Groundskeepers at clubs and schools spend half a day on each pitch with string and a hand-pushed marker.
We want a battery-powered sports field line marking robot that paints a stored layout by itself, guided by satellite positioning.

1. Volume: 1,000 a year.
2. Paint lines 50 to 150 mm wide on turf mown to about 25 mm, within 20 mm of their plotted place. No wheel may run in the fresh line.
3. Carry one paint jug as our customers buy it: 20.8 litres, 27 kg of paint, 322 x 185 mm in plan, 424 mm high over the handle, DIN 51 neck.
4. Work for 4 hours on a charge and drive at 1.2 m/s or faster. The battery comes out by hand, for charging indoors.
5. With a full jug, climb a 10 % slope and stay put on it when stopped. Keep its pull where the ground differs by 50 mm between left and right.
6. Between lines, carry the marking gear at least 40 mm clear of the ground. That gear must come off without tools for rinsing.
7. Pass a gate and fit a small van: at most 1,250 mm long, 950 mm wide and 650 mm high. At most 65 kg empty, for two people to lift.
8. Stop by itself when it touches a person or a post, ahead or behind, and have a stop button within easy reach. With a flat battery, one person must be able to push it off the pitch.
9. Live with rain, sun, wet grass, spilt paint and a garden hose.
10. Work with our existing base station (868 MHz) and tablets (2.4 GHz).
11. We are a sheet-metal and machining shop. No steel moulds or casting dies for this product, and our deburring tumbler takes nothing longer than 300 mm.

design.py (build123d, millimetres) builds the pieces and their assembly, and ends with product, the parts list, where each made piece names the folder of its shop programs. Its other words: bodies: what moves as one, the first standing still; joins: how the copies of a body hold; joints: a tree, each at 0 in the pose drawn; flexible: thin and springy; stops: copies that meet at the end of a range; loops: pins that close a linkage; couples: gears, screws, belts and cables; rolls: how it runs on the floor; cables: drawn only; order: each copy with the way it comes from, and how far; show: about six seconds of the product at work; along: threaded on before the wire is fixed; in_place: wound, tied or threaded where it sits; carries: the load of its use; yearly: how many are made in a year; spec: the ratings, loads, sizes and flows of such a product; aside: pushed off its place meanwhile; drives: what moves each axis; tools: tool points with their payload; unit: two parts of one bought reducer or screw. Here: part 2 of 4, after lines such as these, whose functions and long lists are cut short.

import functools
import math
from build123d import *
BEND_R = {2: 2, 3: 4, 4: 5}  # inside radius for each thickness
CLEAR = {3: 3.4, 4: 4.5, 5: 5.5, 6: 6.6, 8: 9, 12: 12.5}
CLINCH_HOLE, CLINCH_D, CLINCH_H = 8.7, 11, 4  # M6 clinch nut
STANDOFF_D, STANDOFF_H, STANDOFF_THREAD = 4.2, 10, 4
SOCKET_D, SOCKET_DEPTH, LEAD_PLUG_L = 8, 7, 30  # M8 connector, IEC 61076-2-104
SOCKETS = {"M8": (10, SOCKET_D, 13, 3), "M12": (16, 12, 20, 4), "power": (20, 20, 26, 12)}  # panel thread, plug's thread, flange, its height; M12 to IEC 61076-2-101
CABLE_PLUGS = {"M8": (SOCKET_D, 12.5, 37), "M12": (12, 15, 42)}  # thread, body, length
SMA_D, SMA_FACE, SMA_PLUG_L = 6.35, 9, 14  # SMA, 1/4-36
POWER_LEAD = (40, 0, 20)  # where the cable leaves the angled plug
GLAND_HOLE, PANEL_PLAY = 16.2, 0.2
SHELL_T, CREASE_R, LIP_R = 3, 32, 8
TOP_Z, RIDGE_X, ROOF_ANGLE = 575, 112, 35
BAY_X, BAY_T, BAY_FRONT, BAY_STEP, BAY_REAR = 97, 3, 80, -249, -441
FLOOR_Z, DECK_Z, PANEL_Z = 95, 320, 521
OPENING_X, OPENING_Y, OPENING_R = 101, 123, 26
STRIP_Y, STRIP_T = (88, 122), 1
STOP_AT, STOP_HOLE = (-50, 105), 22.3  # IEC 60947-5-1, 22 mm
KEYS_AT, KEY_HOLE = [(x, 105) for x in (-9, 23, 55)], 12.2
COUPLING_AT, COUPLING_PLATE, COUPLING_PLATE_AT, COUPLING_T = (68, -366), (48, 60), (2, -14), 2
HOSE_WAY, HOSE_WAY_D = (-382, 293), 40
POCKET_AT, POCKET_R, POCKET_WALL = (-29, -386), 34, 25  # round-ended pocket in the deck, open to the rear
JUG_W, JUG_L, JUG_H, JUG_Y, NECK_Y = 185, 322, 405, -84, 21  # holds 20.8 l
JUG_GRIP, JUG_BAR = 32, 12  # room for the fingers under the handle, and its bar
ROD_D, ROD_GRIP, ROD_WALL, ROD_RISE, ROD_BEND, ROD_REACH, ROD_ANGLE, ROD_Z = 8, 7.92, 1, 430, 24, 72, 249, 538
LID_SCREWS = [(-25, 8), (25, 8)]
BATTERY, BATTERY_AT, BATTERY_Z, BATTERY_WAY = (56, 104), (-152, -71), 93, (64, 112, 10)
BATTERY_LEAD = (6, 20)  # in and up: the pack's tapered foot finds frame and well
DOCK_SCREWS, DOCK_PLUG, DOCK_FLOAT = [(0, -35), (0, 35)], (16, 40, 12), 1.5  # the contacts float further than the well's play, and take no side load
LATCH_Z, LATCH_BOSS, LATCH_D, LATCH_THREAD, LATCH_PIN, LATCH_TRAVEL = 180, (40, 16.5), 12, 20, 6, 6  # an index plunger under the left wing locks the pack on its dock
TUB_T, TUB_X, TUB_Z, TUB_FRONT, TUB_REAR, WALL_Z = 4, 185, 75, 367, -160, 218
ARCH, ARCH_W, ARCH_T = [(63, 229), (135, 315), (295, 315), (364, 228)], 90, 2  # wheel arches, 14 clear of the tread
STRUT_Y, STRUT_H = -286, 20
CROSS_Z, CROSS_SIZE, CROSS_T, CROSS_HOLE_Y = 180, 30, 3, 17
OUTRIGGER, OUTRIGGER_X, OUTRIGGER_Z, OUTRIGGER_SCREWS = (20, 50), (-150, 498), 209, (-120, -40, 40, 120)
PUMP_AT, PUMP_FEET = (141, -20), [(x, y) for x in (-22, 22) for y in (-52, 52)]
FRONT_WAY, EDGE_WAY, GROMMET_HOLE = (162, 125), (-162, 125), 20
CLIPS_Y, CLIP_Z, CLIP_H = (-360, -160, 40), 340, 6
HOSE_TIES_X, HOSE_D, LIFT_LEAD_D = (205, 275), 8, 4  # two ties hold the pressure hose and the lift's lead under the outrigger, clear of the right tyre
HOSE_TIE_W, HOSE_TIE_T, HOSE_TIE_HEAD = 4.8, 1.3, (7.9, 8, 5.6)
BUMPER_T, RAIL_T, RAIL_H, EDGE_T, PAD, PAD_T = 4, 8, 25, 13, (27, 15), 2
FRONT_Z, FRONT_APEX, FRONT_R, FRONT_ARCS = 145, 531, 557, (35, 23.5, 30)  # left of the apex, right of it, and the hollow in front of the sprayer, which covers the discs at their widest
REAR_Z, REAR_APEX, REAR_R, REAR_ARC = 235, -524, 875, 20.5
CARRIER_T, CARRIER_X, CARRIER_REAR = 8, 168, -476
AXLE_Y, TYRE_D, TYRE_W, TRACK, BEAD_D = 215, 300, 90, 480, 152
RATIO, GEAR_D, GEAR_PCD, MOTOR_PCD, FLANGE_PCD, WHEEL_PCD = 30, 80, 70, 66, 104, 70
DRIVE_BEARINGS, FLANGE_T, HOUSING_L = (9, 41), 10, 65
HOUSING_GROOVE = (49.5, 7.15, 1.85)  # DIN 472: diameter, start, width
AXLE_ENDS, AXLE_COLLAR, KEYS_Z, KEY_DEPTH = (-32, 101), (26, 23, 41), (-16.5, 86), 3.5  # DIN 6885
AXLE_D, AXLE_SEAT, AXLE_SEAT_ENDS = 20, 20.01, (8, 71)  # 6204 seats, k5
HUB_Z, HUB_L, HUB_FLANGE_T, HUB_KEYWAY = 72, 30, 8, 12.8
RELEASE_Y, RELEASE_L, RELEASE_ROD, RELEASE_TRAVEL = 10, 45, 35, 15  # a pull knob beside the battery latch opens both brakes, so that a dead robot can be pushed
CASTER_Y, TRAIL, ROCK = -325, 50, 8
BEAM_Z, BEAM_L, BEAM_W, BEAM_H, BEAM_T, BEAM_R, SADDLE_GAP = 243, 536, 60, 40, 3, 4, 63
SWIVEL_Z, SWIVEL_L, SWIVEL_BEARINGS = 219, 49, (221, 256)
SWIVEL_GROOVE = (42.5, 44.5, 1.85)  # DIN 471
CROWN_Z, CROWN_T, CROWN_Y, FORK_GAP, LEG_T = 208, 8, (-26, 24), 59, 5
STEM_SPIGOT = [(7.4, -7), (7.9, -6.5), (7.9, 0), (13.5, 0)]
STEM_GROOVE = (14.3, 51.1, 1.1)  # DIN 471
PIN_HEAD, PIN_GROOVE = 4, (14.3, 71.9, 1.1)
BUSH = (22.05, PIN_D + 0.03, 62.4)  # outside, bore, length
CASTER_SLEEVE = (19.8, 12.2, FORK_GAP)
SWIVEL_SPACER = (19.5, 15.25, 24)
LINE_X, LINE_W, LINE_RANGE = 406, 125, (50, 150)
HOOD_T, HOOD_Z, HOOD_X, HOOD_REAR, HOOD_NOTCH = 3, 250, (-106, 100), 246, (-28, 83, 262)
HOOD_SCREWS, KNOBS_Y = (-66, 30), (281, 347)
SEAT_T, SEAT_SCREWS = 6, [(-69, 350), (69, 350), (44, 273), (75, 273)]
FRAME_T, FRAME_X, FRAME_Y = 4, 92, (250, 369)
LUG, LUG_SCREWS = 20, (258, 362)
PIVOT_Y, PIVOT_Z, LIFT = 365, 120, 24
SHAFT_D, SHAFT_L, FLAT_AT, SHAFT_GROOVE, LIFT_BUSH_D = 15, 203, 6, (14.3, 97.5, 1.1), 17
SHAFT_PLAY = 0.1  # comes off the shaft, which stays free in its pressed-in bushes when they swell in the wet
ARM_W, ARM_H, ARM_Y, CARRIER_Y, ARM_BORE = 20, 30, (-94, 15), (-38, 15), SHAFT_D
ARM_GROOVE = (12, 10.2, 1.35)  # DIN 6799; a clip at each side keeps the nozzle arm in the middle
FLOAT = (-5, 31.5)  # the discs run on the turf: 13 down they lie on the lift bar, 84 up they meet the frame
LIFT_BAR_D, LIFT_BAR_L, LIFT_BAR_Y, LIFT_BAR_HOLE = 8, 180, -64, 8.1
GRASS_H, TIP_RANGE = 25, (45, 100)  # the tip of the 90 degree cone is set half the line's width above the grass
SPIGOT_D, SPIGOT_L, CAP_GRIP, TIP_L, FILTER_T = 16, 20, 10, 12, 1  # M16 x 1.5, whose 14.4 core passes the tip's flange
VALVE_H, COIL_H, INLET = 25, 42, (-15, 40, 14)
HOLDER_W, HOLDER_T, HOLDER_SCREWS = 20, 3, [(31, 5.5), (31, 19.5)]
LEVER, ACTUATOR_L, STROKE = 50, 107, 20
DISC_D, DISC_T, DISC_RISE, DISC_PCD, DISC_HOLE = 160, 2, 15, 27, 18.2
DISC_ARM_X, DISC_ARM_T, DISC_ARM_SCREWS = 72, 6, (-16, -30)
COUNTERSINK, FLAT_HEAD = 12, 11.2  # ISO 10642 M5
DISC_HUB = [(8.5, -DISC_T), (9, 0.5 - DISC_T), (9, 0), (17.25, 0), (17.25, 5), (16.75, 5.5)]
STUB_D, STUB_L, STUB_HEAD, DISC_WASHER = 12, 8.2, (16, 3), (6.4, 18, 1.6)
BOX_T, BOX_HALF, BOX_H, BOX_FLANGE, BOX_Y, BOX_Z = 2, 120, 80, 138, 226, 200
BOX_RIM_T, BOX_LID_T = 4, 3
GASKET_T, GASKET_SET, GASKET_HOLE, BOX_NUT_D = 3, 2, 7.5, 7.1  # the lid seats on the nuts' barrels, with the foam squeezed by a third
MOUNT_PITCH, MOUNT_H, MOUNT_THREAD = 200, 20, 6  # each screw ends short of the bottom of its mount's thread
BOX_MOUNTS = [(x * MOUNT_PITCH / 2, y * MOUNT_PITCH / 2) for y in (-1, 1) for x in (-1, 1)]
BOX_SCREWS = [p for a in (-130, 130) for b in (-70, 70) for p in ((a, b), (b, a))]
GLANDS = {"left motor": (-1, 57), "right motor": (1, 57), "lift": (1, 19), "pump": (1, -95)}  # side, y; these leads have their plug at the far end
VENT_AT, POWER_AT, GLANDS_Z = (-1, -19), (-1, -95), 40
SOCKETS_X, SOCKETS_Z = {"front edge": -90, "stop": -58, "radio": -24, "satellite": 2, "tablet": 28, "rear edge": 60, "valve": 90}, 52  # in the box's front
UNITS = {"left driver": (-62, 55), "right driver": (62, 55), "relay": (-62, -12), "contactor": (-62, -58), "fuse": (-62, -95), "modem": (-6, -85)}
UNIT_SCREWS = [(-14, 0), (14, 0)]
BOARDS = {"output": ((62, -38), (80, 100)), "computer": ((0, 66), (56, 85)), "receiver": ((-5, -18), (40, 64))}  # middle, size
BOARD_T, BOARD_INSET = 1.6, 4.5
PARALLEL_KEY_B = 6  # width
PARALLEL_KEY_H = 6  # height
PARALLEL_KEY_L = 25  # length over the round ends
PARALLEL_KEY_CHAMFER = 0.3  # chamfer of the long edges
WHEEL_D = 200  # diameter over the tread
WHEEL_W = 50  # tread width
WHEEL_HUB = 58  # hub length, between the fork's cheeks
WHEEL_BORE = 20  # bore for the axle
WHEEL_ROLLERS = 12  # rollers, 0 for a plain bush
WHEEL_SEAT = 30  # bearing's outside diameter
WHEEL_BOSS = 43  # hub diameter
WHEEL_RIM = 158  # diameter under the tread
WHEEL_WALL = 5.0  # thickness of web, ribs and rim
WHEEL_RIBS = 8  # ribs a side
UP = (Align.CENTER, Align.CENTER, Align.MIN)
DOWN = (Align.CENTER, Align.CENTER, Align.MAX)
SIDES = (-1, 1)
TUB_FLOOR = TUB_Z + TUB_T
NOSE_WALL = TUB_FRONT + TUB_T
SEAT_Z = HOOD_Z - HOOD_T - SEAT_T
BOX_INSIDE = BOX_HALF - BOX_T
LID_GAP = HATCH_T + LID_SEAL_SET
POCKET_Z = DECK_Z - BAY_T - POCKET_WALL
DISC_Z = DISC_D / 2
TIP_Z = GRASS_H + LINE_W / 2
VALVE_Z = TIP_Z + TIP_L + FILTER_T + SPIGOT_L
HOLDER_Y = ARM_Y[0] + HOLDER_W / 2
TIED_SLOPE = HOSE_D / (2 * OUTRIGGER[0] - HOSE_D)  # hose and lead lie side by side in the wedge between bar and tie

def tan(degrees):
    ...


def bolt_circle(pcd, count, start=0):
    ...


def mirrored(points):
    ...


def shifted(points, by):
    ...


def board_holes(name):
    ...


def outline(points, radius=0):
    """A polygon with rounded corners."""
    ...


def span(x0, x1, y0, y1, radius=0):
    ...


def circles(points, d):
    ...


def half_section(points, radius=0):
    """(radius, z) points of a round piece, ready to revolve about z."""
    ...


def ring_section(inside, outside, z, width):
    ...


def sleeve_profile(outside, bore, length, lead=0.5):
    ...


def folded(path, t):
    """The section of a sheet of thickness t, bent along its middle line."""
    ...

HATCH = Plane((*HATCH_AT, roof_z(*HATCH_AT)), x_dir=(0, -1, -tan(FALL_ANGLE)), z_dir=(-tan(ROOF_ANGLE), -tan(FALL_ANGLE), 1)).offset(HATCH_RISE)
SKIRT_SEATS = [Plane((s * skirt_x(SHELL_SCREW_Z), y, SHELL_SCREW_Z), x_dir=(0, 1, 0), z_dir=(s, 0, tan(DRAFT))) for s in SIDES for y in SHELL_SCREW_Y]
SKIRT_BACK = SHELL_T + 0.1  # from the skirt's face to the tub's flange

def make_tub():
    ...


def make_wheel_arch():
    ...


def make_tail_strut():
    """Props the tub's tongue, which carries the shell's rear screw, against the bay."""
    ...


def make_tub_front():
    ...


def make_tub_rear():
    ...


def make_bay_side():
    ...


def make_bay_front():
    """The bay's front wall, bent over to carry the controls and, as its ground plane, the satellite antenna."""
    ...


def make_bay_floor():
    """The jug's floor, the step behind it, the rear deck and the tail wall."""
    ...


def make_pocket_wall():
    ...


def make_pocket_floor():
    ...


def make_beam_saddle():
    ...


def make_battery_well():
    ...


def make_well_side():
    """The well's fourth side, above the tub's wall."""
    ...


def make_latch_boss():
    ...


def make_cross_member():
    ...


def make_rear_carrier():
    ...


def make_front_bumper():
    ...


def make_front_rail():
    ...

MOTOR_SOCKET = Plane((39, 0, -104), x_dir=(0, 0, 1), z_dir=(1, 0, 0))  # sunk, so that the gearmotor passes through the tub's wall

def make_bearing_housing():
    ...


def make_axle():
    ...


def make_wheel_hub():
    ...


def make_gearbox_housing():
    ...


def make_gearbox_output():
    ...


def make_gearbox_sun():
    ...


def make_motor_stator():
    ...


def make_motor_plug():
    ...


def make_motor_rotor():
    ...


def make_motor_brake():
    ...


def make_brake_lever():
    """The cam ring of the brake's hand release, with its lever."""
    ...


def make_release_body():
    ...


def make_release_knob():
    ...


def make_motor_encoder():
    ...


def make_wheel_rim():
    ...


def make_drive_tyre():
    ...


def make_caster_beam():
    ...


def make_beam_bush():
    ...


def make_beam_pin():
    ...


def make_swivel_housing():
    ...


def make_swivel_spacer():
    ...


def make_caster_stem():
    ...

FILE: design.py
def make_fork_crown():
    with BuildPart() as crown:
        extrude(span(-FORK_GAP / 2, FORK_GAP / 2, *CROWN_Y), CROWN_T)
        Hole(STEM_SPIGOT[1][0] + 0.2)
    return crown.part


def make_fork_leg():
    top, axle = CROWN_Z + CROWN_T / 2, WHEEL_D / 2
    with BuildPart() as leg:
        with BuildSketch() as side:
            Polygon((CROWN_Y[1], top), (CROWN_Y[0], top), (-TRAIL - 23, axle - 19), (-TRAIL + 14, axle - 19), (CROWN_Y[1], top - 20), align=None)
            fillet(side.vertices().group_by(Axis.Y)[0], 16)
        extrude(amount=LEG_T)
        with Locations((-TRAIL, axle)):
            Hole(CLEAR[12] / 2)
    return leg.part


def make_caster_sleeve():
    with BuildPart() as sleeve:
        revolve(half_section(sleeve_profile(*CASTER_SLEEVE)), Axis.Z)
    return sleeve.part


def make_wheel_centre():
    inside = WHEEL_RIM / 2 - WHEEL_WALL
    with BuildPart() as centre:
        with Locations((0, 0, WHEEL_HUB / 2)):
            Cylinder(WHEEL_RIM / 2, WHEEL_W)
            Cylinder(inside, WHEEL_W, mode=Mode.SUBTRACT)
            Cylinder(inside + 0.1, WHEEL_WALL)  # web
            with PolarLocations((inside + WHEEL_BOSS / 2) / 2, WHEEL_RIBS):
                Box(inside - WHEEL_BOSS / 2 + 2, WHEEL_WALL * 0.8, WHEEL_W * 0.75)
            Cylinder(WHEEL_BOSS / 2, WHEEL_HUB)
            Cylinder(WHEEL_SEAT / 2, WHEEL_HUB, mode=Mode.SUBTRACT)
    return centre.part


def make_wheel_tread():
    with BuildPart() as tread:
        with Locations((0, 0, WHEEL_HUB / 2)):
            Cylinder(WHEEL_D / 2, WHEEL_W)
            fillet(tread.edges(), WHEEL_W * 0.16)
            Cylinder(WHEEL_RIM / 2, WHEEL_W, mode=Mode.SUBTRACT)
    return tread.part


def make_wheel_bearing():
    deep = 1.5 if WHEEL_ROLLERS else 0  # the rollers' ends show in a groove
    middle, r = (WHEEL_SEAT + WHEEL_BORE) / 4, (WHEEL_SEAT - WHEEL_BORE) / 4 - 0.6
    with BuildPart() as bearing:
        with Locations((0, 0, WHEEL_HUB / 2)):
            Cylinder(WHEEL_SEAT / 2, WHEEL_HUB)
            if WHEEL_ROLLERS:
                Cylinder(middle + r, WHEEL_HUB, mode=Mode.SUBTRACT)
                Cylinder(middle + r, WHEEL_HUB - 2 * deep)
                with PolarLocations(middle, WHEEL_ROLLERS):
                    Cylinder(r, WHEEL_HUB - 1)
            Cylinder(WHEEL_BORE / 2, WHEEL_HUB, mode=Mode.SUBTRACT)
    return bearing.part


# ---- Sprayer

HOOD_FRONT = NOSE_WALL + OUTRIGGER[0]
FLAT_ENDS = [DISC_ARM_X - ARM_W / 2 + (w - LINE_W) / 2 + s * 6.1 / 2 for s, w in zip(SIDES, LINE_RANGE)]  # they stop the thumb screw's tip
SHAFT_FLATS = [(-FLAT_ENDS[1], -FLAT_ENDS[0]), FLAT_ENDS]
ACTUATOR_SOCKET = Plane((11, 11, -22), z_dir=(1, 0, 0))
VALVE_SOCKET = Plane((0, -32, 18), z_dir=(-0.3, 0.5, 0.8))


def make_sprayer_hood():
    h, relief = HOOD_T / 2, BEND_R[HOOD_T] + HOOD_T + 2
    x, y = HOOD_X[1] - relief, HOOD_FRONT + HOOD_T - relief
    with BuildPart() as hood:
        extrude(Plane.YZ.offset(HOOD_X[0]) * folded([(HOOD_REAR, -h), (HOOD_FRONT + h, -h), (HOOD_FRONT + h, -60)], HOOD_T), x - HOOD_X[0])
        extrude(Plane.XZ.offset(-y) * folded([(x, -h), (HOOD_X[1] - h, -h), (HOOD_X[1] - h, -80)], HOOD_T), y - HOOD_REAR)
        extrude(span(*HOOD_NOTCH[:2], HOOD_REAR - 10, HOOD_NOTCH[2], 2), -HOOD_T, mode=Mode.SUBTRACT)
        extrude(circles([(0, y) for y in KNOBS_Y], CLEAR[8]), -HOOD_T, mode=Mode.SUBTRACT)
        extrude(circles(SEAT_SCREWS, CLEAR[4]), -HOOD_T, mode=Mode.SUBTRACT)
        extrude(Plane.XZ.offset(-HOOD_FRONT) * circles([(x, OUTRIGGER_Z - HOOD_Z) for x in HOOD_SCREWS], CLEAR[8]), -HOOD_T, mode=Mode.SUBTRACT)
    return hood.part


def make_module_seat():
    with BuildPart() as seat:
        extrude(outline([(-84, 254), (-26, 254), (-26, HOOD_REAR), (22, HOOD_REAR), (22, 254), (84, 254), (84, 376), (-84, 376)], 3), SEAT_T)
        with Locations(*SEAT_SCREWS):
            Hole(4 / 2)
        with Locations(*[(0, y) for y in KNOBS_Y + LUG_SCREWS]):  # the lug screws' heads locate the module
            Hole(CLEAR[8] / 2 + 0.25)
    return seat.part


def make_sprayer_frame():
    x, top, low = FRAME_X + FRAME_T / 2, SEAT_Z - FRAME_T / 2, PIVOT_Z - 20
    rear, front = FRAME_Y
    with BuildPart() as frame:
        extrude(Plane.XZ.offset(-PIVOT_Y - 20) * folded([(-x, low), (-x, top), (x, top), (x, low)], FRAME_T), PIVOT_Y + 20 - rear)
        extrude(Plane.YZ * outline([(rear, HOOD_Z), (front, HOOD_Z), (front, PIVOT_Z + 32), (PIVOT_Y + 20, PIVOT_Z + 14), (PIVOT_Y + 20, low), (PIVOT_Y - 22, low), (rear, 205)], 6), 2 * x, both=True, mode=Mode.INTERSECT)
        extrude(Plane.YZ * circles([(PIVOT_Y, PIVOT_Z)], LIFT_BUSH_D), 2 * x, both=True, mode=Mode.SUBTRACT)
        for holes, d in ((KNOBS_Y, CLEAR[8]), (LUG_SCREWS, CLEAR[5])):
            extrude(circles([(0, y) for y in holes], d), HOOD_Z, mode=Mode.SUBTRACT)
    return frame.part


def make_lug_bar():
    with BuildPart() as bar:
        extrude(span(-LUG / 2, LUG / 2, *FRAME_Y), LUG / 2, both=True)
        with Locations(*[(0, y) for y in KNOBS_Y]):
            Hole(8 / 2)
        with Locations(*[(0, y) for y in LUG_SCREWS], Plane.YZ * Pos(PIVOT_Y - LEVER, 0)):
            Hole(5 / 2)
    return bar.part


def make_lift_shaft():
    with BuildPart() as shaft:
        Cylinder((SHAFT_D - SHAFT_PLAY) / 2, SHAFT_L)
        chamfer(shaft.edges().filter_by(GeomType.CIRCLE), 1)
        with Locations((0, 0, SHAFT_L / 2)):
            Cone(0, 2, 2, align=DOWN, mode=Mode.SUBTRACT)  # centre hole
        for d, start, width in (SHAFT_GROOVE, ARM_GROOVE):
            for z in (start, -start - width):
                revolve(ring_section(d, 20, z, width), Axis.Z, mode=Mode.SUBTRACT)
        for z0, z1 in SHAFT_FLATS:
            extrude(Plane.YZ * span(FLAT_AT, SHAFT_D, z0, z1), SHAFT_D, both=True, mode=Mode.SUBTRACT)
    return shaft.part


def make_nozzle_arm():
    with BuildPart() as arm:
        extrude(span(-ARM_W / 2, ARM_W / 2, *ARM_Y), ARM_H / 2, both=True)
        extrude(span(0, ARM_W, ARM_Y[0], ARM_Y[0] + HOLDER_W), ARM_H, both=True, mode=Mode.SUBTRACT)  # the lap's shoulder keeps the nozzle holder upright
        for y, d in ((0, ARM_BORE), (-LEVER, 5), (LIFT_BAR_Y, LIFT_BAR_HOLE), (HOLDER_Y, 6)):
            with Locations(Plane.YZ * Pos(y, 0)):
                Hole(d / 2)
        with Locations((0, LIFT_BAR_Y)):
            Cylinder(5 / 2, ARM_H, align=UP, mode=Mode.SUBTRACT)
    return arm.part


def make_lift_bar():
    """Passes through the nozzle arm and lifts each disc arm from below, clamped or not."""
    with BuildPart() as bar:
        Cylinder(LIFT_BAR_D / 2, LIFT_BAR_L)
        chamfer(bar.edges().filter_by(GeomType.CIRCLE), 0.5)
    return bar.part


def make_nozzle_holder():
    """Carries the valve, and slides up and down on the nozzle arm; drawn about the lift's axis."""
    upper, lower = (TIP_Z - z for z in TIP_RANGE)
    rear, front, base = HOLDER_Y - HOLDER_W / 2, HOLDER_Y + HOLDER_W / 2 - 0.1, VALVE_Z - PIVOT_Z
    screws = shifted(HOLDER_SCREWS, (AXLE_Y - PIVOT_Y, base))
    end = screws[0][0] - 7
    with BuildPart() as holder:
        extrude(outline([(front, lower - 8.5), (front, upper + 8.5), (rear, upper + 8.5), (rear, base + VALVE_H), (end, base + VALVE_H), (end, base), (rear, base), (rear, lower - 8.5)], 3), HOLDER_T)
        with BuildSketch():
            with Locations((HOLDER_Y, (upper + lower) / 2)):
                SlotOverall(upper - lower + 6.1, 6.3, rotation=90)
        extrude(amount=HOLDER_T, mode=Mode.SUBTRACT)
        with Locations(*screws):
            Hole(CLEAR[4] / 2)
    return holder.part


def make_disc_carrier():
    with BuildPart() as carrier:
        extrude(span(-ARM_W / 2, ARM_W / 2, *CARRIER_Y), ARM_H / 2, both=True)
        with Locations(Plane.YZ):
            Hole(ARM_BORE / 2)
        with Locations(*[Plane((s * ARM_W / 2, y, 0), z_dir=(s, 0, 0)) for s in SIDES for y in DISC_ARM_SCREWS]):  # sunk from both sides: one piece for left and right
            CounterSinkHole(CLEAR[5] / 2, COUNTERSINK / 2, counter_sink_angle=90)
        Cylinder(6 / 2, ARM_H, align=UP, mode=Mode.SUBTRACT)
    return carrier.part


def make_disc_arm():
    y, z, h = AXLE_Y - PIVOT_Y, DISC_Z - PIVOT_Z, ARM_H / 2
    seat = LIFT_BAR_D / 2 + LIFT_BAR_Y * math.sin(math.radians(FLOAT[0]))  # lies on the lift bar at the float's lower end
    back = [(h, h), (LIFT_BAR_Y + 18, seat + 20), (LIFT_BAR_Y - 22, seat + 20), (y - 14, z + DISC_RISE + 12)]
    belly = [(y - 14, z - 14), (y + 14, z - 14), (LIFT_BAR_Y - 10, seat), (LIFT_BAR_Y + 10, seat), (CARRIER_Y[0], -h), (h, -h)]
    with BuildPart() as arm:
        extrude(outline(back + belly, 8), DISC_ARM_T / 2, both=True)
        Hole(SHAFT_D / 2 + 0.5)
        with Locations(*[(x, 0) for x in DISC_ARM_SCREWS]):
            Hole(5 / 2)
        with BuildSketch():
            with Locations((y, z + DISC_RISE / 2)):
                SlotOverall(DISC_RISE + 6.1, 6.3, rotation=90)
        extrude(amount=DISC_ARM_T, both=True, mode=Mode.SUBTRACT)
    return arm.part


def make_guide_disc():
    with BuildPart() as disc:
        Cylinder(DISC_D / 2, DISC_T, align=DOWN)
        Hole(DISC_HOLE / 2)
        with PolarLocations(DISC_PCD / 2, 3):
            Hole(CLEAR[4] / 2)
    return disc.part


def make_disc_hub():
    with BuildPart() as hub:
        revolve(half_section([(STUB_D / 2, DISC_HUB[0][1]), *DISC_HUB, (STUB_D / 2, DISC_HUB[-1][1])]), Axis.Z)
        with PolarLocations(DISC_PCD / 2, 3):
            Hole(4 / 2)
    return hub.part


STUB_PROFILE = [(STUB_D / 2 - 0.4, 0), (STUB_D / 2 - 0.04, -0.4), (STUB_D / 2 - 0.04, -STUB_L), (STUB_HEAD[0] / 2, -STUB_L)]


def make_stub_axle():
    end = -STUB_L - STUB_HEAD[1]
    with BuildPart() as stub:
        revolve(half_section([(0, 0), *STUB_PROFILE, (STUB_HEAD[0] / 2, end), (0, end)]), Axis.Z)
        Hole(6 / 2)
    return stub.part


def make_actuator_case():
    """Hangs from its eye at the origin; the motor lies in front of the screw's tube."""
    with BuildPart() as case:
        extrude(Plane.YZ * span(-7, 7, -16, 7, 6), 7.8, both=True)
        extrude(Plane.XY.offset(-13) * span(-11, 11, -10, 32, 7), -18)
        with Locations((0, 0, -31)):
            Cylinder(7.5, 42, align=DOWN)
            Cylinder(4.55, 42, align=DOWN, mode=Mode.SUBTRACT)
        with Locations((0, 20, -31)):
            Cylinder(11, 34, align=DOWN)
        with Locations(Plane.YZ):
            Hole(6.1 / 2)
        with Locations(ACTUATOR_SOCKET):
            Hole(SOCKET_D / 2, SOCKET_DEPTH)
    return case.part


def make_actuator_rod():
    with BuildPart() as rod:
        Cylinder(4.5, ACTUATOR_L - 31 - STROKE, align=UP)
        with Locations(Plane.YZ):
            Cylinder(7, 15.6)
            Hole(6.1 / 2)
    return rod.part


def make_paint_valve():
    """Nozzle body with its solenoid behind it; the inlet in front has two threaded inserts for the holder."""
    x, y, z = INLET
    with BuildPart() as valve:
        extrude(span(-19, 13, -22, 22, 5), VALVE_H)
        extrude(span(-22, 22, -58, -18, 4), COIL_H)
        extrude(span(-22, 0, 10, y, 2), VALVE_H)
        Cylinder(SPIGOT_D / 2, SPIGOT_L, align=DOWN)
        with Locations((-13, -13, VALVE_H), (-15, -55, COIL_H)):  # heads of the cover screws
            Cylinder(2.5, 2, align=UP)
        with Locations(Location(INLET, (-90, 0, 0))):
            Hole(4.1, 22)
        with Locations((0, 0, z + 2)):
            Cylinder(4.5, SPIGOT_L + z + 2, align=DOWN, mode=Mode.SUBTRACT)
        extrude(Plane.XY.offset(z - 2) * outline([(x - 2, y - 21), (x + 2, y - 21), (2, 0), (-2, 0)]), 4, mode=Mode.SUBTRACT)
        extrude(Plane.YZ * circles(HOLDER_SCREWS, 4), -8, mode=Mode.SUBTRACT)
    return valve.part


def make_valve_plug():
    with BuildPart() as plug:
        extrude(span(-17, 17, -52, -31, 4), 16)
        fillet(plug.edges().group_by(Axis.Z)[-1], 2)
        with Locations(VALVE_SOCKET):
            Cylinder(6, 12, align=DOWN)
            Hole(SOCKET_D / 2, SOCKET_DEPTH)
    return plug.part


def make_tip_filter():
    with BuildPart() as screen:
        revolve(half_section([(3, 0), (6.8, 0), (6.8, FILTER_T), (3.8, FILTER_T), (3.8, 26), (3, 26)]), Axis.Z)
    return screen.part


def make_nozzle_tip():
    with BuildPart() as tip:
        revolve(half_section([(3, 0), (6.8, 0), (6.8, -3), (5, -3), (5, 1 - TIP_L), (4, -TIP_L), (1.5, -TIP_L), (0.5, 1.5 - TIP_L), (3, -7)]), Axis.Z)
    return tip.part


def make_nozzle_cap():
    with BuildPart() as cap:
        revolve(half_section([(SPIGOT_D / 2, 0), (12, 0), (12, -15), (10, -17), (5.1, -17), (5.1, -14), (SPIGOT_D / 2, -14)]), Axis.Z)
        with PolarLocations(13, 8):
            Hole(2.5)
    return cap.part


def make_knob():
    with BuildPart() as knob:
        with BuildSketch(Plane.XZ) as section:
            Polygon((5, 0), (10, 0), (10, 13), (19, 16), (19, 28), (5, 28), align=None)
            fillet(section.vertices().group_by(Axis.X)[-1], 3)
        revolve(axis=Axis.Z)
    return knob.part


def make_knob_stud():
    with BuildPart() as stud:
        Cylinder(5, 28, align=UP)
        Cylinder(4, 30, align=DOWN)
    return stud.part


# ---- Paint supply

PUMP_SOCKET, PUMP_PORT_Z = Plane((0, 33, 100), z_dir=(0, 1, 0)), 20


def make_paint_jug():
    neck, shoulder, top = NECK_Y - JUG_Y, JUG_H - 62, JUG_H - 26
    bar = top + JUG_GRIP
    with BuildPart() as jug:
        for wall, mode in ((0, Mode.ADD), (2, Mode.SUBTRACT)):
            for z, w, l in ((wall, JUG_W - 20, JUG_L - 20), (12, JUG_W, JUG_L), (shoulder, JUG_W, JUG_L), (top - 12, JUG_W - 24, JUG_L - 6), (top - wall, 112, JUG_L - 16)):
                with BuildSketch(Plane.XY.offset(z)):
                    RectangleRounded(w - 2 * wall, l - 2 * wall, 34 - wall)
            loft(ruled=True, mode=mode)
        for y0, y1 in ((22, 70), (-155, -64)):  # stacking pads, with the handle between them
            extrude(Plane.XY.offset(top - 2) * span(-52, 52, y0, y1, 20), JUG_GRIP + JUG_BAR + 3)
        fillet(jug.edges().group_by(Axis.Z)[-1], 7)
        extrude(Plane.XZ.offset(-30) * span(-14, 14, bar, bar + JUG_BAR, 5), 102)
        with Locations((0, neck, top - 4)):
            Cylinder(27, 30, align=UP)  # DIN 51 neck
            Cylinder(23, 30, align=UP, mode=Mode.SUBTRACT)
    return jug.part


def make_jug_cap():
    with BuildPart() as cap:
        revolve(half_section([(27, -20), (31, -20), (31, 2), (29, 4), (16, 4), (15, 9), (ROD_GRIP / 2, 9), (ROD_GRIP / 2, 0), (27, 0)]), Axis.Z)
        with Locations((-10, 3)):
            Hole(1)  # vent
    return cap.part


def make_suction_rod():
    with BuildPart() as rod:
        with BuildLine(Plane.XZ):
            FilletPolyline((0, -ROD_RISE), (0, 0), (ROD_REACH, 0), radius=ROD_BEND)
        with BuildSketch(Plane.XY.offset(-ROD_RISE)):
            Circle(ROD_D / 2)
            Circle(ROD_D / 2 - ROD_WALL, mode=Mode.SUBTRACT)
        sweep()
    return rod.part


def make_line_strainer():
    """The ports lie along x, and the bowl points to the side."""
    with BuildPart() as strainer:
        revolve(outline([(-34, 0), (-34, 8), (-32, 10), (-18, 10), (-18, 7), (16, 7), (16, 10), (32, 10), (34, 8), (34, 0)]), Axis.X)
        bowl = Plane((0, 0, 0), x_dir=(0, 0, 1), z_dir=(-tan(14), -1, 0))
        revolve(bowl * half_section([(0, -12), (10, -12), (13, -9), (13, 12), (17, 12), (17, 26), (14, 27), (14, 43), (11, 46), (0, 46)]), Axis(bowl.origin, bowl.z_dir))
        revolve(outline([(-34, 0), (-34, ROD_GRIP / 2), (-20, ROD_GRIP / 2), (-20, 3), (20, 3), (20, ROD_GRIP / 2), (34, ROD_GRIP / 2), (34, 0)]), Axis.X, mode=Mode.SUBTRACT)
    return strainer.part


def make_coupling_plate():
    with BuildPart() as plate:
        with BuildSketch():
            with Locations(COUPLING_PLATE_AT):
                RectangleRounded(*COUPLING_PLATE, 2)
        extrude(amount=COUPLING_T)
        Hole(GLAND_HOLE / 2)
    return plate.part


def make_hose_coupling():
    """Bulkhead elbow: the hose comes in from behind and leaves downward."""
    with BuildPart() as coupling:
        revolve(half_section([(0, 22), (9, 22), (12, 19), (12, 0), (8, 0), (8, -11), (0, -11)]), Axis.Z)
        with Locations(Location((0, 0, 12), (90, 0, 0))):
            Cylinder(7, 18, align=UP)
            Cylinder(4.05, 18, align=UP, mode=Mode.SUBTRACT)
        Cylinder(4.5, 34, mode=Mode.SUBTRACT)
    return coupling.part


def make_paint_pump():
    """Stands head down, so that a weep runs away from its motor."""
    with BuildPart() as pump:
        extrude(span(-32, 32, -62, 62, 8), 2)
        with Locations(*PUMP_FEET):
            Hole(CLEAR[6] / 2)
        extrude(span(-35, 35, -38, 38, 14), 38)
        fillet(pump.edges().group_by(Axis.Z)[-1], 3)
        revolve(half_section([(0, 38), (31, 38), (31, 128), (27, 132), (0, 132)]), Axis.Z)
        with Locations(Location((0, 0, PUMP_PORT_Z), (90, 0, 0))):
            Cylinder(9, 116)
            Hole(4.05)
        with Locations(PUMP_SOCKET):
            Cylinder(7, 5, align=DOWN)
            Hole(SOCKET_D / 2, SOCKET_DEPTH)
    return pump.part


# ---- Controls and electronics

STANDOFFS = [p for name, (middle, _) in BOARDS.items() for p in shifted(board_holes(name), middle)]
EDGES, ANTENNAS = ("front edge", "rear edge"), ("radio", "satellite", "tablet")


def make_control_strip():
    with BuildPart() as strip:
        with BuildSketch() as plan:
            with Locations((0, sum(STRIP_Y) / 2)):
                Rectangle(2 * BAY_X, STRIP_Y[1] - STRIP_Y[0])
            fillet(plan.vertices().group_by(Axis.Y)[-1], OPENING_R)
        extrude(amount=STRIP_T)
        with Locations(STOP_AT):
            Hole(STOP_HOLE / 2)
        with Locations(*KEYS_AT):
            Hole(KEY_HOLE / 2)
    return strip.part


def make_stop_body():
    with BuildPart() as body:
        revolve(half_section([(0, 5), (9.15, 5), (9.15, 11), (13.75, 11), (14.75, 10), (14.75, 0), (11, 0), (11, -13), (0, -13)]), Axis.Z)
    return body.part


def make_stop_head():
    with BuildPart() as head:
        revolve(half_section([(0, 10), (9, 10), (9, 20), (16, 20), (16, 36), (0, 36)]), Axis.Z)
        fillet(head.edges().filter_by(GeomType.CIRCLE).group_by(Axis.Z)[-1], 6)
    return head.part


def make_stop_contacts():
    with BuildPart() as contacts:
        extrude(Plane.XY.offset(-13) * span(-14.75, 14.75, -14.75, 14.75, 2), -6)
        with Locations((0, -5, -19), (0, 5, -19)):
            Box(38, 9.7, 28, align=DOWN)
    return contacts.part


def make_panel_key():
    with BuildPart() as key:
        revolve(half_section([(0, 1.8), (4.4, 1.8), (4.4, 1), (4.8, 1), (4.8, 1.5), (6.4, 1.5), (7, 0), (6, 0), (6, -14), (5, -14), (5, -22), (0, -22)]), Axis.Z)
    return key.part


def make_satellite_antenna():
    with BuildPart() as antenna:
        revolve(half_section([(0, -14), (8, -14), (8, 0), (50, 0), (50, 12), (40, 38), (0, 38)]), Axis.Z)
        fillet(antenna.edges().filter_by(GeomType.CIRCLE).group_by(Axis.Z)[-1], 18)
    return antenna.part


def make_radio_antenna():
    with BuildPart() as antenna:
        revolve(half_section([(0, -12), (6, -12), (6, 0), (14, 0), (14, 26), (6, 34), (4, 125), (0, 127)]), Axis.Z)
    return antenna.part


def make_tablet_antenna():
    with BuildPart() as antenna:
        revolve(half_section([(0, -12), (6, -12), (6, 0), (20, 0), (20, 12), (14, 20), (0, 20)]), Axis.Z)
    return antenna.part


def make_battery():
    with BuildPart() as battery:
        for inset, z in ((BATTERY_LEAD[0], 0), (0, BATTERY_LEAD[1])):
            with BuildSketch(Plane.XY.offset(z)):
                RectangleRounded(BATTERY[0] - 2 * inset, BATTERY[1] - 2 * inset, 8 - inset)
        loft(ruled=True)
        extrude(battery.faces().sort_by(Axis.Z)[-1], TOP_Z)
        split(bisect_by=Plane(HATCH.offset(LID_GAP).origin - Vector(*BATTERY_AT, BATTERY_Z), z_dir=HATCH.z_dir), keep=Keep.BOTTOM)
        Box(DOCK_PLUG[0] + 2 * DOCK_FLOAT, DOCK_PLUG[1] + 2 * DOCK_FLOAT, DOCK_PLUG[2] + 1, align=UP, mode=Mode.SUBTRACT)
        with Locations((-BATTERY[0] / 2, 0, LATCH_Z - BATTERY_Z - LATCH_PIN / 2 - 1)):  # the latch's pocket
            Box(2 * LATCH_TRAVEL + 2, LATCH_PIN + 6, LATCH_PIN + 3, align=UP, mode=Mode.SUBTRACT)
        extrude(Pos(-Vector(*BATTERY_AT, BATTERY_Z)) * (HATCH.offset(LID_GAP + 0.5) * circles(LID_SCREWS, 4)), -10, mode=Mode.SUBTRACT)
    return battery.part


def make_battery_dock():
    with BuildPart() as dock:
        extrude(span(-22, 22, -46, 46, 5), BATTERY_Z - TUB_FLOOR)
        Box(*DOCK_PLUG[:2], BATTERY_Z - TUB_FLOOR + DOCK_PLUG[2], align=UP)
        chamfer(dock.edges().group_by(Axis.Z)[-1], 3)
        extrude(circles(DOCK_SCREWS, 4), 9, mode=Mode.SUBTRACT)
    return dock.part

def make_electronics_box():
    half = [(BOX_HALF - BOX_T / 2, BOX_T / 2), (BOX_HALF - BOX_T / 2, BOX_H - BOX_RIM_T)]
    with BuildPart() as box:
        extrude(Plane.XZ * folded(mirrored(half) + half, BOX_T), BOX_INSIDE, both=True)
        for (side, y), d in [(port, GLAND_HOLE) for port in (*GLANDS.values(), VENT_AT)] + [(POWER_AT, SOCKETS["power"][0] + PANEL_PLAY)]:
            extrude(Plane.YZ * circles([(y, GLANDS_Z)], d), side * BOX_HALF, mode=Mode.SUBTRACT)
        with Locations(*BOX_MOUNTS):
            Hole(CLEAR[6] / 2)
        with Locations(*[p for middle in UNITS.values() for p in shifted(UNIT_SCREWS, middle)]):
            Hole(CLEAR[4] / 2)
        with Locations(*STANDOFFS):
            Hole(STANDOFF_D / 2)
    return box.part


def make_box_end():
    with BuildPart() as end:
        with BuildSketch() as face:
            Rectangle(2 * BOX_HALF, BOX_H - BOX_RIM_T, align=(Align.CENTER, Align.MIN))
            fillet(face.vertices().group_by(Axis.Y)[0], BEND_R[BOX_T] + BOX_T)
        extrude(amount=BOX_T)
    return end.part


def make_box_front():
    threads = {SOCKETS["M8"][0]: (*EDGES, "valve"), SOCKETS["M12"][0]: ("stop",), SMA_D: ANTENNAS}
    with BuildPart() as front:
        add(make_box_end())
        for d, names in threads.items():
            with Locations(*[(SOCKETS_X[name], SOCKETS_Z) for name in names]):
                Hole((d + PANEL_PLAY) / 2)
    return front.part


def box_frame(hole):
    with BuildSketch() as frame:
        RectangleRounded(2 * BOX_FLANGE, 2 * BOX_FLANGE, 3)
        RectangleRounded(2 * BOX_INSIDE, 2 * BOX_INSIDE, 3, mode=Mode.SUBTRACT)
        with Locations(*BOX_SCREWS):
            Circle(hole / 2, mode=Mode.SUBTRACT)
    return frame.sketch


def make_box_rim():
    with BuildPart() as rim:
        extrude(box_frame(BOX_NUT_D), BOX_RIM_T)
    return rim.part


def make_box_lid():
    with BuildPart() as lid:
        extrude(span(-BOX_FLANGE, BOX_FLANGE, -BOX_FLANGE, BOX_FLANGE, 3), BOX_LID_T)
        with Locations(*BOX_SCREWS):
            Hole(CLEAR[4] / 2)
    return lid.part


def make_box_gasket():
    with BuildPart() as gasket:
        extrude(box_frame(GASKET_HOLE), GASKET_T)
    return gasket.part


def make_output_board():
    with BuildPart() as board:
        Box(*BOARDS["output"][1], BOARD_T, align=UP)
        with Locations(*board_holes("output")):
            Hole(3.2 / 2)
    return board.part


def make_bought_board(name, height):
    """A board with its screening can or heat sink, and a socket at each end."""
    w, l = BOARDS[name][1]
    with BuildPart() as board:
        extrude(span(-w / 2, w / 2, -l / 2, l / 2, 3), BOARD_T)
        Box(w - 14, l - 36, height, align=UP)
        with GridLocations(0, l - 12, 1, 2):
            Box(w - 22, 10, 10, align=UP)
        with Locations(*board_holes(name)):
            Hole(3.2 / 2)
    return board.part


def make_cased_unit(w, l, h):
    """A cased module with a terminal block on top and two threaded inserts underneath."""
    with BuildPart() as unit:
        extrude(span(-w / 2, w / 2, -l / 2, l / 2, 3), h - 14)
        Box(w - 10, min(l - 4, 30), h, align=UP)
        with Locations((0, 0, h)):
            with GridLocations((w - 14) / 4, 0, 4, 1):
                Cylinder(2.2, 4, mode=Mode.SUBTRACT)
        extrude(circles(UNIT_SCREWS, 4), 10, mode=Mode.SUBTRACT)
    return unit.part


# ---- Standard parts

BUTTON_HEADS = {3: (5.7, 1.65, 2), 4: (7.6, 2.2, 2.5), 5: (9.5, 2.75, 3), 6: (10.5, 3.3, 4), 8: (14, 4.4, 5)}  # ISO 7380: diameter, height, key
CAP_HEADS = {5: (8.5, 5, 4), 6: (10, 6, 5), 8: (13, 8, 6), 12: (18, 12, 10)}  # ISO 4762
LOCK_NUTS = {8: (13, 6.8, 9.2), 12: (18, 10.8, 14.4)}  # ISO 7040: flats, hexagon, height
BEARINGS = {6204: (20, 47, 14, 28.6), 6202: (15, 35, 11, 21.4)}  # bore, outside, width, inner ring


def hexagon(flats):
    with BuildSketch() as sketch:
        RegularPolygon(flats / 2, 6, major_radius=False)
    return sketch.sketch


@functools.cache
def make_button_screw(d, length):
    head, height, key = BUTTON_HEADS[d]
    with BuildPart() as screw:
        with BuildSketch(Plane.XZ):
            with BuildLine():
                Polyline((0.62 * key, height), (0, height), (0, -length), (0.4 * d, -length), (d / 2, 0.1 * d - length), (d / 2, 0), (head / 2, 0), (head / 2, 0.15 * height))
                RadiusArc((0.62 * key, height), (head / 2, 0.15 * height), 0.6 * head)
            make_face()
        revolve(axis=Axis.Z)
        extrude(Plane.XY.offset(height) * hexagon(key), -0.6 * height, mode=Mode.SUBTRACT)
    return screw.part


@functools.cache
def make_cap_screw(d, length):
    head, height, key = CAP_HEADS[d]
    with BuildPart() as screw:
        revolve(half_section([(0, -length), (d / 2 - 0.6, -length), (d / 2, 0.6 - length), (d / 2, 0), (head / 2, 0), (head / 2, 0.9 * height), (0.45 * head, height), (0, height)]), Axis.Z)
        extrude(Plane.XY.offset(height) * hexagon(key), -0.55 * height, mode=Mode.SUBTRACT)
    return screw.part


@functools.cache
def make_flat_screw():
    with BuildPart() as screw:
        revolve(half_section([(0, -25), (2, -25), (2.5, -24.5), (2.5, 2.5 - FLAT_HEAD / 2), (FLAT_HEAD / 2, 0), (0, 0)]), Axis.Z)
        extrude(hexagon(3), -1.9, mode=Mode.SUBTRACT)
    return screw.part


def make_set_screw():
    with BuildPart() as screw:
        revolve(half_section([(0, -10), (1.9, -10), (2.5, -9.4), (2.5, 0), (0, 0)]), Axis.Z)
        extrude(hexagon(2.5), -3, mode=Mode.SUBTRACT)
    return screw.part


def make_shoulder_screw():
    with BuildPart() as screw:
        revolve(half_section([(0, -9.5), (2.5, -9.5), (2.5, 0), (3, 0), (3, 16), (5, 16), (5, 20.5), (0, 20.5)]), Axis.Z)
        extrude(Plane.XY.offset(20.5) * hexagon(3), -2.5, mode=Mode.SUBTRACT)
    return screw.part


def make_thumb_screw(length):
    with BuildPart() as screw:
        revolve(half_section([(0, -length), (2.4, -length), (3, 0.6 - length), (3, 0), (6, 0), (6, 10), (11.5, 10), (12, 10.5), (12, 14.5), (11.5, 15), (0, 15)]), Axis.Z)
    return screw.part


@functools.cache
def make_lock_nut(d):
    flats, body, height = LOCK_NUTS[d]
    with BuildPart() as nut:
        extrude(hexagon(flats), body)
        Cylinder(0.45 * flats, height, align=UP)
        Hole(d / 2)
    return nut.part


@functools.cache
def make_panel_nut(d, flats, height):
    with BuildPart() as nut:
        extrude(hexagon(flats), height)
        Hole(d / 2)
    return nut.part


@functools.cache
def make_clinch_nut():
    with BuildPart() as nut:
        Cylinder(CLINCH_D / 2, CLINCH_H, align=UP)
        Cylinder(CLINCH_HOLE / 2, 0.9, align=DOWN)
        Hole(6 / 2)
    return nut.part


@functools.cache
def make_ring(inside, outside, width):
    with BuildPart() as ring:
        revolve(ring_section(inside, outside, 0, width), Axis.Z)
    return ring.part


def make_inner_ring(size):
    bore, _, width, race = BEARINGS[size]
    return make_ring(bore, race, width)


def make_outer_ring(size):
    _, outside, width, race = BEARINGS[size]
    return make_ring(race + 0.1, outside, width)


@functools.cache
def make_circlip(inside, outside, t):
    with BuildPart() as clip:
        revolve(ring_section(inside, outside, 0, t), Axis.Z, 340)
    return clip.part


def make_e_clip():
    with BuildPart() as clip:
        revolve(ring_section(ARM_GROOVE[0], 23, 0, 1.3), Axis.Z)
        extrude(span(0, 12, -5.2, 5.2), 1.3, mode=Mode.SUBTRACT)
    return clip.part


def make_shaft_seal():
    with BuildPart() as seal:
        revolve(half_section([(14, 0), (19.5, 0), (20.1, 0.7), (20.1, 7), (18, 7), (18, 2), (14.6, 2), (15, 6.6), (14, 6.6), (12.5, 5), (13.9, 2), (12.5, 0.5)]), Axis.Z)
    return seal.part


def make_parallel_key_key():
    with BuildPart() as key:
        with BuildSketch():
            SlotOverall(PARALLEL_KEY_L, PARALLEL_KEY_B)
        extrude(amount=PARALLEL_KEY_H)
        chamfer(key.faces().sort_by(Axis.Z)[0].edges() + key.faces().sort_by(Axis.Z)[-1].edges(), PARALLEL_KEY_CHAMFER)
    return key.part


def make_lift_bush():
    with BuildPart() as bush:
        Cylinder(23 / 2, 1, align=UP)
        Cylinder(LIFT_BUSH_D / 2 + 0.03, FRAME_T, align=DOWN)
        Hole(SHAFT_D / 2 + 0.04)
    return bush.part


@functools.cache
def make_rubber_mount():
    with BuildPart() as mount:
        revolve(half_section([(0, -18), (3, -18), (3, 0), (10, 0), (10, MOUNT_H), (3, MOUNT_H), (3, MOUNT_H - MOUNT_THREAD), (0, MOUNT_H - MOUNT_THREAD)]), Axis.Z)
    return mount.part


@functools.cache
def make_pump_mount():
    with BuildPart() as mount:
        revolve(half_section([(0, MOUNT_THREAD), (3, MOUNT_THREAD), (3, 0), (10, 0), (10, MOUNT_H), (3, MOUNT_H), (3, MOUNT_H - MOUNT_THREAD), (0, MOUNT_H - MOUNT_THREAD)]), Axis.Z)
    return mount.part


@functools.cache
def make_standoff():
    with BuildPart() as standoff:
        Cylinder(STANDOFF_D / 2, STANDOFF_H, align=UP)
        with Locations((0, 0, STANDOFF_H)):
            Hole(3 / 2, STANDOFF_THREAD)
    return standoff.part


@functools.cache
def make_lead_plug():
    with BuildPart() as plug:
        revolve(half_section([(0, -6), (SOCKET_D / 2, -6), (SOCKET_D / 2, 0), (5, 0), (5, 10), (4.5, 10), (4.5, 22), (3, LEAD_PLUG_L), (0, LEAD_PLUG_L)]), Axis.Z)
    return plug.part


@functools.cache
def make_panel_socket(kind):
    thread, mate, flange, face = SOCKETS[kind]
    with BuildPart() as socket:
        Cylinder(thread / 2, 12, align=DOWN)
        Cylinder(flange / 2, face, align=UP)
        with Locations((0, 0, face)):
            Hole(mate / 2, SOCKET_DEPTH)
    return socket.part


@functools.cache
def make_cable_plug(kind):
    thread, body, length = CABLE_PLUGS[kind]
    with BuildPart() as plug:
        Cylinder(thread / 2, 6, align=DOWN)
        revolve(half_section([(0, 0), (thread / 2 + 1, 0), (thread / 2 + 1, 6), (body / 2, 6), (body / 2, length - 6), (body / 2 - 2, length), (0, length)]), Axis.Z)
    return plug.part


def make_power_plug():
    with BuildPart() as plug:
        Cylinder(SOCKETS["power"][1] / 2, 6, align=DOWN)
        revolve(half_section([(0, 0), (13.5, 0), (13.5, 8), (12, 8), (12, 30), (9, 33), (0, 33)]), Axis.Z)
        with Locations(Plane(POWER_LEAD, z_dir=(1, 0, 0))):
            Cylinder(9.5, POWER_LEAD[0], align=DOWN)
    return plug.part


@functools.cache
def make_coax_socket():
    with BuildPart() as socket:
        Cylinder(SMA_D / 2, 2 * SMA_FACE)
        extrude(hexagon(11), 2)
    return socket.part


@functools.cache
def make_coax_plug():
    with BuildPart() as plug:
        extrude(hexagon(8), 4, both=True)
        Cylinder(3, SMA_PLUG_L, align=UP)
        Cylinder(SMA_D / 2, 4, align=DOWN, mode=Mode.SUBTRACT)
    return plug.part


def make_cable_tie():
    with BuildPart() as tie:
        Cylinder(3, 2.5)
        with Locations((-4.8, 0, 0)):
            Box(4.6, 4, 4.6)
        Hole(2)
    return tie.part


def make_hose_tie():
    """Closed round the outrigger, the hose and the lead."""
    y, z = (size / 2 for size in OUTRIGGER)
    with BuildPart() as tie:
        with BuildSketch(Plane.YZ) as strap:
            Polygon((-y, z), (-y, -z), (y, -z - 2 * y * math.tan(2 * math.atan(TIED_SLOPE))), (y, z), align=None)
            bundle = fillet(strap.vertices().sort_by(Axis.Y)[0], HOSE_D / 2)
            offset(amount=HOSE_TIE_T)
            add(bundle, mode=Mode.SUBTRACT)
        extrude(amount=HOSE_TIE_W / 2, both=True)
        with Locations((0, 0, z)):
            Box(*HOSE_TIE_HEAD, align=UP)
    return tie.part


def make_cable_clip():
    with BuildPart() as clip:
        extrude(span(-9.5, 9.5, -9.5, 9.5, 2), 3)
        with Locations(Plane.YZ * Pos(0, CLIP_H)):
            Cylinder(3.5, 8)
            Hole(2.1)
        with Locations((0, 0, CLIP_H)):
            Box(8, 2, 4, align=UP, mode=Mode.SUBTRACT)
    return clip.part


@functools.cache
def make_gland(d, flats, bore):
    with BuildPart() as gland:
        revolve(half_section([(0, -9), (d / 2, -9), (d / 2, 0), (0.45 * flats, 0), (0.45 * flats, 16), (0.3 * flats, 19), (0, 19)]), Axis.Z)
        extrude(hexagon(flats), 4)
        extrude(Plane.XY.offset(6) * hexagon(flats), 8)
        Hole(bore / 2)
    return gland.part


def make_vent_plug():
    with BuildPart() as plug:
        extrude(hexagon(20), 7)
        Cylinder(8, 9, align=DOWN)
        Cylinder(4, 9, align=DOWN, mode=Mode.SUBTRACT)
    return plug.part


def make_grommet(hole, panel):
    r, wall = hole / 2, hole / 8
    with BuildPart() as grommet:
        revolve(half_section([(r - wall, -2), (r + wall, -2), (r + wall, 0), (r, 0), (r, panel), (r + 1.5, panel), (r, panel + 2), (r - wall, panel + 2)]), Axis.Z)
    return grommet.part


def make_sealing_grommet():
    r = GROMMET_HOLE / 2
    with BuildPart() as grommet:
        revolve(half_section([(8, -SHELL_T - 2), (r + 2, -SHELL_T - 2), (r + 2, -SHELL_T), (r, -SHELL_T), (r, 0), (15, 0), (15, 8), (12, 12), (5, 14), (4, 18), (2.1, 18), (2.1, 12), (8, 8)]), Axis.Z)
    return grommet.part


# ---- Places

X, Y, Z = Vector(1, 0, 0), Vector(0, 1, 0), Vector(0, 0, 1)
OVER = Rot(180, 0, 0)


def facing(way, x, y, z):
    """A place whose z points along a level way and whose y points up."""
    return Plane((x, y, z), x_dir=Z.cross(way), z_dir=way).location


def above(places, z):
    return [place * Pos(0, 0, z) for place in places]


def under(places, z):
    return [place * Pos(0, 0, z) * OVER for place in places]


def spread(places, points, z=0):
    return [place * Pos(x, y, z) for place in places for x, y in points]


def level(points, z):
    return [Pos(x, y, z) for x, y in points]


DRIVES = [facing(s * X, s * TUB_X, AXLE_Y, TYRE_D / 2) for s in SIDES]
MOTORS = [drive * Rot(0, 0, turn) for drive, turn in zip(DRIVES, (180, 0))]  # both sockets face forward
MOTOR_PLUGS = [motor * MOTOR_SOCKET.location for motor in MOTORS]
FLANGE_HOLES = spread(DRIVES, bolt_circle(FLANGE_PCD, 4, 45))
RELEASE = facing(-X, -TUB_X, RELEASE_Y, LATCH_Z)
LATCH = facing(-X, -TUB_X - LATCH_BOSS[1], BATTERY_AT[1], LATCH_Z)
SWIVELS = [Pos(s * TRACK / 2, CASTER_Y, 0) for s in SIDES]
CASTERS = [facing(s * X, s * TRACK / 2, CASTER_Y - TRAIL, WHEEL_D / 2) for s in SIDES]
BEAM_PIN = facing(Y, 0, CASTER_Y - SADDLE_GAP / 2 - TUB_T, BEAM_Z)
FRONT_WALL = facing(-Y, 0, NOSE_WALL, 0)
PIVOT = Pos(LINE_X, PIVOT_Y, PIVOT_Z)
SHAFT_ENDS = [facing(s * X, LINE_X, PIVOT_Y, PIVOT_Z) for s in SIDES]
CARRIERS = [PIVOT * Pos(s * (DISC_ARM_X - ARM_W / 2), 0, 0) for s in SIDES]
DISCS = [facing(s * X, LINE_X, AXLE_Y, DISC_Z) for s in SIDES]
ACTUATOR_EYES = [(LINE_X + ARM_W / 2 + 8, PIVOT_Y - LEVER, z) for z in (PIVOT_Z + ACTUATOR_L, PIVOT_Z)]
VALVE = Pos(LINE_X, AXLE_Y, VALVE_Z)
COIL_TOP = VALVE * Pos(0, 0, COIL_H)
NOZZLE = VALVE * Pos(0, 0, -SPIGOT_L - FILTER_T)
KNOBS = level([(LINE_X, y) for y in KNOBS_Y], HOOD_Z)
ROD = Pos(0, NECK_Y, ROD_Z) * Rot(0, 0, ROD_ANGLE)
STOP = Pos(*STOP_AT, PANEL_Z + STRIP_T)
BOX = Pos(0, BOX_Y, BOX_Z)
PORTS = {name: facing(s * X, s * BOX_HALF, BOX_Y + y, BOX_Z + GLANDS_Z) for name, (s, y) in {**GLANDS, "vent": VENT_AT, "power": POWER_AT}.items()}
PORTS |= {name: facing(Y, x, BOX_Y + BOX_HALF, BOX_Z + SOCKETS_Z) for name, x in SOCKETS_X.items()}
POWER_PLUG = PORTS["power"] * Pos(0, 0, SOCKETS["power"][-1])
UNIT_PLACES = {name: BOX * Pos(*middle, BOX_T) for name, middle in UNITS.items()}
BOARD_PLACES = {name: BOX * Pos(*middle, STANDOFF_H) for name, (middle, _) in BOARDS.items()}
BOARD_SCREWS = spread([BOX], STANDOFFS, STANDOFF_H)
UNIT_HOLES = under(spread(UNIT_PLACES.values(), UNIT_SCREWS), -BOX_T)
MOUNTS = spread([BOX], BOX_MOUNTS, -MOUNT_H)
PUMP = Pos(*PUMP_AT, TUB_FLOOR + MOUNT_H)
PUMP_MOUNTS = spread([PUMP], PUMP_FEET, -MOUNT_H)
PUMP_PLUG, ACTUATOR_PLUG, VALVE_PLUG = PUMP * PUMP_SOCKET.location, Pos(ACTUATOR_EYES[0]) * ACTUATOR_SOCKET.location, COIL_TOP * VALVE_SOCKET.location
LID = HATCH.offset(LID_GAP).location
SKIRT = [seat.location for seat in SKIRT_SEATS]


if __name__ == "__main__":
    assembly = Compound(children=[
        Pos() * make_tub(),  # Tub-1
        FRONT_WALL * make_tub_front(),  # Tub front-1
        facing(-Y, 0, TUB_REAR, 0) * make_tub_rear(),  # Tub rear-1
        *[facing(X, x, 0, 0) * make_bay_side() for x in (-BAY_X - BAY_T, BAY_X)],  # Bay side
        Pos() * make_bay_front(),  # Bay front-1
        Pos() * make_bay_floor(),  # Bay floor-1
        Pos(*POCKET_AT, POCKET_Z) * make_pocket_wall(),  # Pocket wall-1
        Pos(*POCKET_AT, POCKET_Z - BAY_T) * make_pocket_floor(),  # Pocket floor-1
        Pos(0, CASTER_Y, BEAM_Z) * make_beam_saddle(),  # Beam saddle-1
        Pos(*BATTERY_AT, TUB_FLOOR) * make_battery_well(),  # Battery well-1
        facing(X, TUB_T - BAY_T - TUB_X, BATTERY_AT[1], TUB_FLOOR) * make_well_side(),  # Well side-1
        LATCH * Pos(0, 0, -LATCH_BOSS[1]) * make_latch_boss(),  # Latch boss-1
        *[Pos(s * (TUB_X + ARCH_W / 2), 0, 0) * make_wheel_arch() for s in SIDES],  # Wheel arch
        *[Pos(0, BOX_Y + s * MOUNT_PITCH / 2 + CROSS_HOLE_Y, CROSS_Z) * OVER * make_cross_member() for s in SIDES],  # Cross member
        Pos(0, 0, REAR_Z - BUMPER_T - CARRIER_T) * make_rear_carrier(),  # Rear carrier-1
        *[facing(-s * Y, 0, STRUT_Y + (s - 1) * TUB_T / 2, 0) * make_tail_strut() for s in SIDES],  # Tail strut
        *[p * make_clinch_nut() for p in under(MOUNTS, -CROSS_T)],  # Mount nut
        *[p * make_clinch_nut() for p in under(FLANGE_HOLES, -TUB_T)],  # Flange nut
        *[p * make_clinch_nut() for p in under(SKIRT, -SKIRT_BACK - TUB_T)],  # Shell nut
        *[p * make_grommet(GROMMET_HOLE, TUB_T) for p in spread([FRONT_WALL], [FRONT_WAY, EDGE_WAY])],  # Grommet
        facing(-X, BAY_X + BAY_T, *HOSE_WAY) * make_grommet(HOSE_WAY_D, BAY_T),  # Hose grommet-1
        *[facing(X, BAY_X + BAY_T, y, CLIP_Z) * make_cable_clip() for y in CLIPS_Y],  # Cable clip

        *[p * make_bearing_housing() for p in DRIVES],  # Bearing housing
        *[p * make_axle() for p in DRIVES],  # Axle
        *[p * Pos(0, 0, z) * make_inner_ring(6204) for p in DRIVES for z in DRIVE_BEARINGS],  # Axle bearing inner
        *[p * Pos(0, 0, z) * make_outer_ring(6204) for p in DRIVES for z in DRIVE_BEARINGS],  # Axle bearing outer
        *[p * make_circlip(41, HOUSING_GROOVE[0], 1.75) for p in above(DRIVES, DRIVE_BEARINGS[0] - 1.8)],  # Housing circlip
        *[p * make_shaft_seal() for p in under(DRIVES, HOUSING_L - 0.5)],  # Shaft seal
        *[p * make_ring(AXLE_D, 25, 17) for p in above(DRIVES, HUB_Z - 17)],  # Seal sleeve
        *[p * Pos(AXLE_D / 2 - KEY_DEPTH, 0, z) * Plane.YZ.location * Rot(0, 0, 90) * make_parallel_key_key() for p in DRIVES for z in KEYS_Z],  # Parallel key
        *[p * make_gearbox_housing() for p in DRIVES],  # Gearbox housing
        *[p * make_gearbox_output() for p in DRIVES],  # Gearbox output
        *[p * make_gearbox_sun() for p in DRIVES],  # Gearbox sun
        *[p * make_motor_stator() for p in MOTORS],  # Motor stator
        *[p * make_motor_rotor() for p in DRIVES],  # Motor rotor
        *[p * make_motor_brake() for p in MOTORS],  # Motor brake
        *[p * make_brake_lever() for p in MOTORS],  # Brake lever
        RELEASE * make_release_body(),  # Brake release body-1
        RELEASE * make_release_knob(),  # Brake release knob-1
        RELEASE * Pos(0, 0, -TUB_T) * OVER * make_panel_nut(16, 20, 5),  # Brake release nut-1
        *[p * make_motor_encoder() for p in DRIVES],  # Motor encoder
        *[p * make_motor_plug() for p in MOTOR_PLUGS],  # Motor plug
        *[p * make_cap_screw(5, 70) for p in under(spread(DRIVES, bolt_circle(MOTOR_PCD, 4, 45)), -126)],  # Motor screw, thread lock
        *[p * make_cap_screw(6, 20) for p in spread(DRIVES, bolt_circle(GEAR_PCD, 4), FLANGE_T)],  # Gearbox screw
        *[p * make_cap_screw(6, 20) for p in above(FLANGE_HOLES, FLANGE_T)],  # Flange screw, thread lock
        *[p * make_wheel_hub() for p in above(DRIVES, HUB_Z)],  # Wheel hub
        *[p * make_ring(8.4, 30, 2.5) for p in above(DRIVES, HUB_Z + HUB_L)],  # Hub washer
        *[p * make_button_screw(8, 20) for p in above(DRIVES, HUB_Z + HUB_L + 2.5)],  # Hub screw, thread lock
        *[p * make_wheel_rim() for p in above(DRIVES, TRACK / 2 - TUB_X)],  # Wheel rim
        *[p * make_drive_tyre() for p in above(DRIVES, TRACK / 2 - TUB_X)],  # Drive tyre
        *[p * make_cap_screw(8, 12) for p in spread(DRIVES, bolt_circle(WHEEL_PCD, 4, 45), HUB_Z + HUB_FLANGE_T + 4)],  # Wheel screw, thread lock

        Pos(0, CASTER_Y, BEAM_Z) * make_caster_beam(),  # Caster beam-1
        facing(Y, 0, CASTER_Y - BUSH[2] / 2, BEAM_Z) * make_beam_bush(),  # Beam bush-1
        BEAM_PIN * make_beam_pin(),  # Beam pin-1
        BEAM_PIN * Pos(0, 0, PIN_GROOVE[1]) * make_circlip(14.3, 19, 1),  # Pin circlip-1
        *[p * make_swivel_housing() for p in above(SWIVELS, SWIVEL_Z)],  # Swivel housing
        *[p * make_circlip(SWIVEL_GROOVE[0], 51, 1.75) for p in above(SWIVELS, SWIVEL_Z + SWIVEL_GROOVE[1])],  # Swivel circlip
        *[p * Pos(0, 0, z) * make_inner_ring(6202) for p in SWIVELS for z in SWIVEL_BEARINGS],  # Swivel bearing inner
        *[p * Pos(0, 0, z) * make_outer_ring(6202) for p in SWIVELS for z in SWIVEL_BEARINGS],  # Swivel bearing outer
        *[p * make_swivel_spacer() for p in above(SWIVELS, SWIVEL_BEARINGS[1] - SWIVEL_SPACER[2])],  # Swivel spacer
        *[p * make_caster_stem() for p in above(SWIVELS, CROWN_Z + CROWN_T)],  # Caster stem
        *[p * make_circlip(14.3, 19, 1) for p in above(SWIVELS, CROWN_Z + CROWN_T + STEM_GROOVE[1])],  # Stem circlip
        *[p * make_fork_crown() for p in above(SWIVELS, CROWN_Z)],  # Fork crown
        *[p * facing(X, x, 0, 0) * make_fork_leg() for p in SWIVELS for x in (-FORK_GAP / 2 - LEG_T, FORK_GAP / 2)],  # Fork leg
        *[p * make_caster_sleeve() for p in above(CASTERS, -FORK_GAP / 2)],  # Caster sleeve
        *[p * make_wheel_centre() for p in above(CASTERS, -WHEEL_HUB / 2)],  # Caster wheel centre
        *[p * make_wheel_tread() for p in above(CASTERS, -WHEEL_HUB / 2)],  # Caster tread
        *[p * make_wheel_bearing() for p in above(CASTERS, -WHEEL_HUB / 2)],  # Caster roller bearing
        *[p * make_cap_screw(12, 90) for p in above(CASTERS, FORK_GAP / 2 + LEG_T)],  # Caster bolt
        *[p * make_lock_nut(12) for p in under(CASTERS, -FORK_GAP / 2 - LEG_T)],  # Caster nut

        Pos(0, 0, FRONT_Z) * make_front_bumper(),  # Front bumper-1
        Pos(0, 0, FRONT_Z) * make_front_rail(),  # Front rail-1
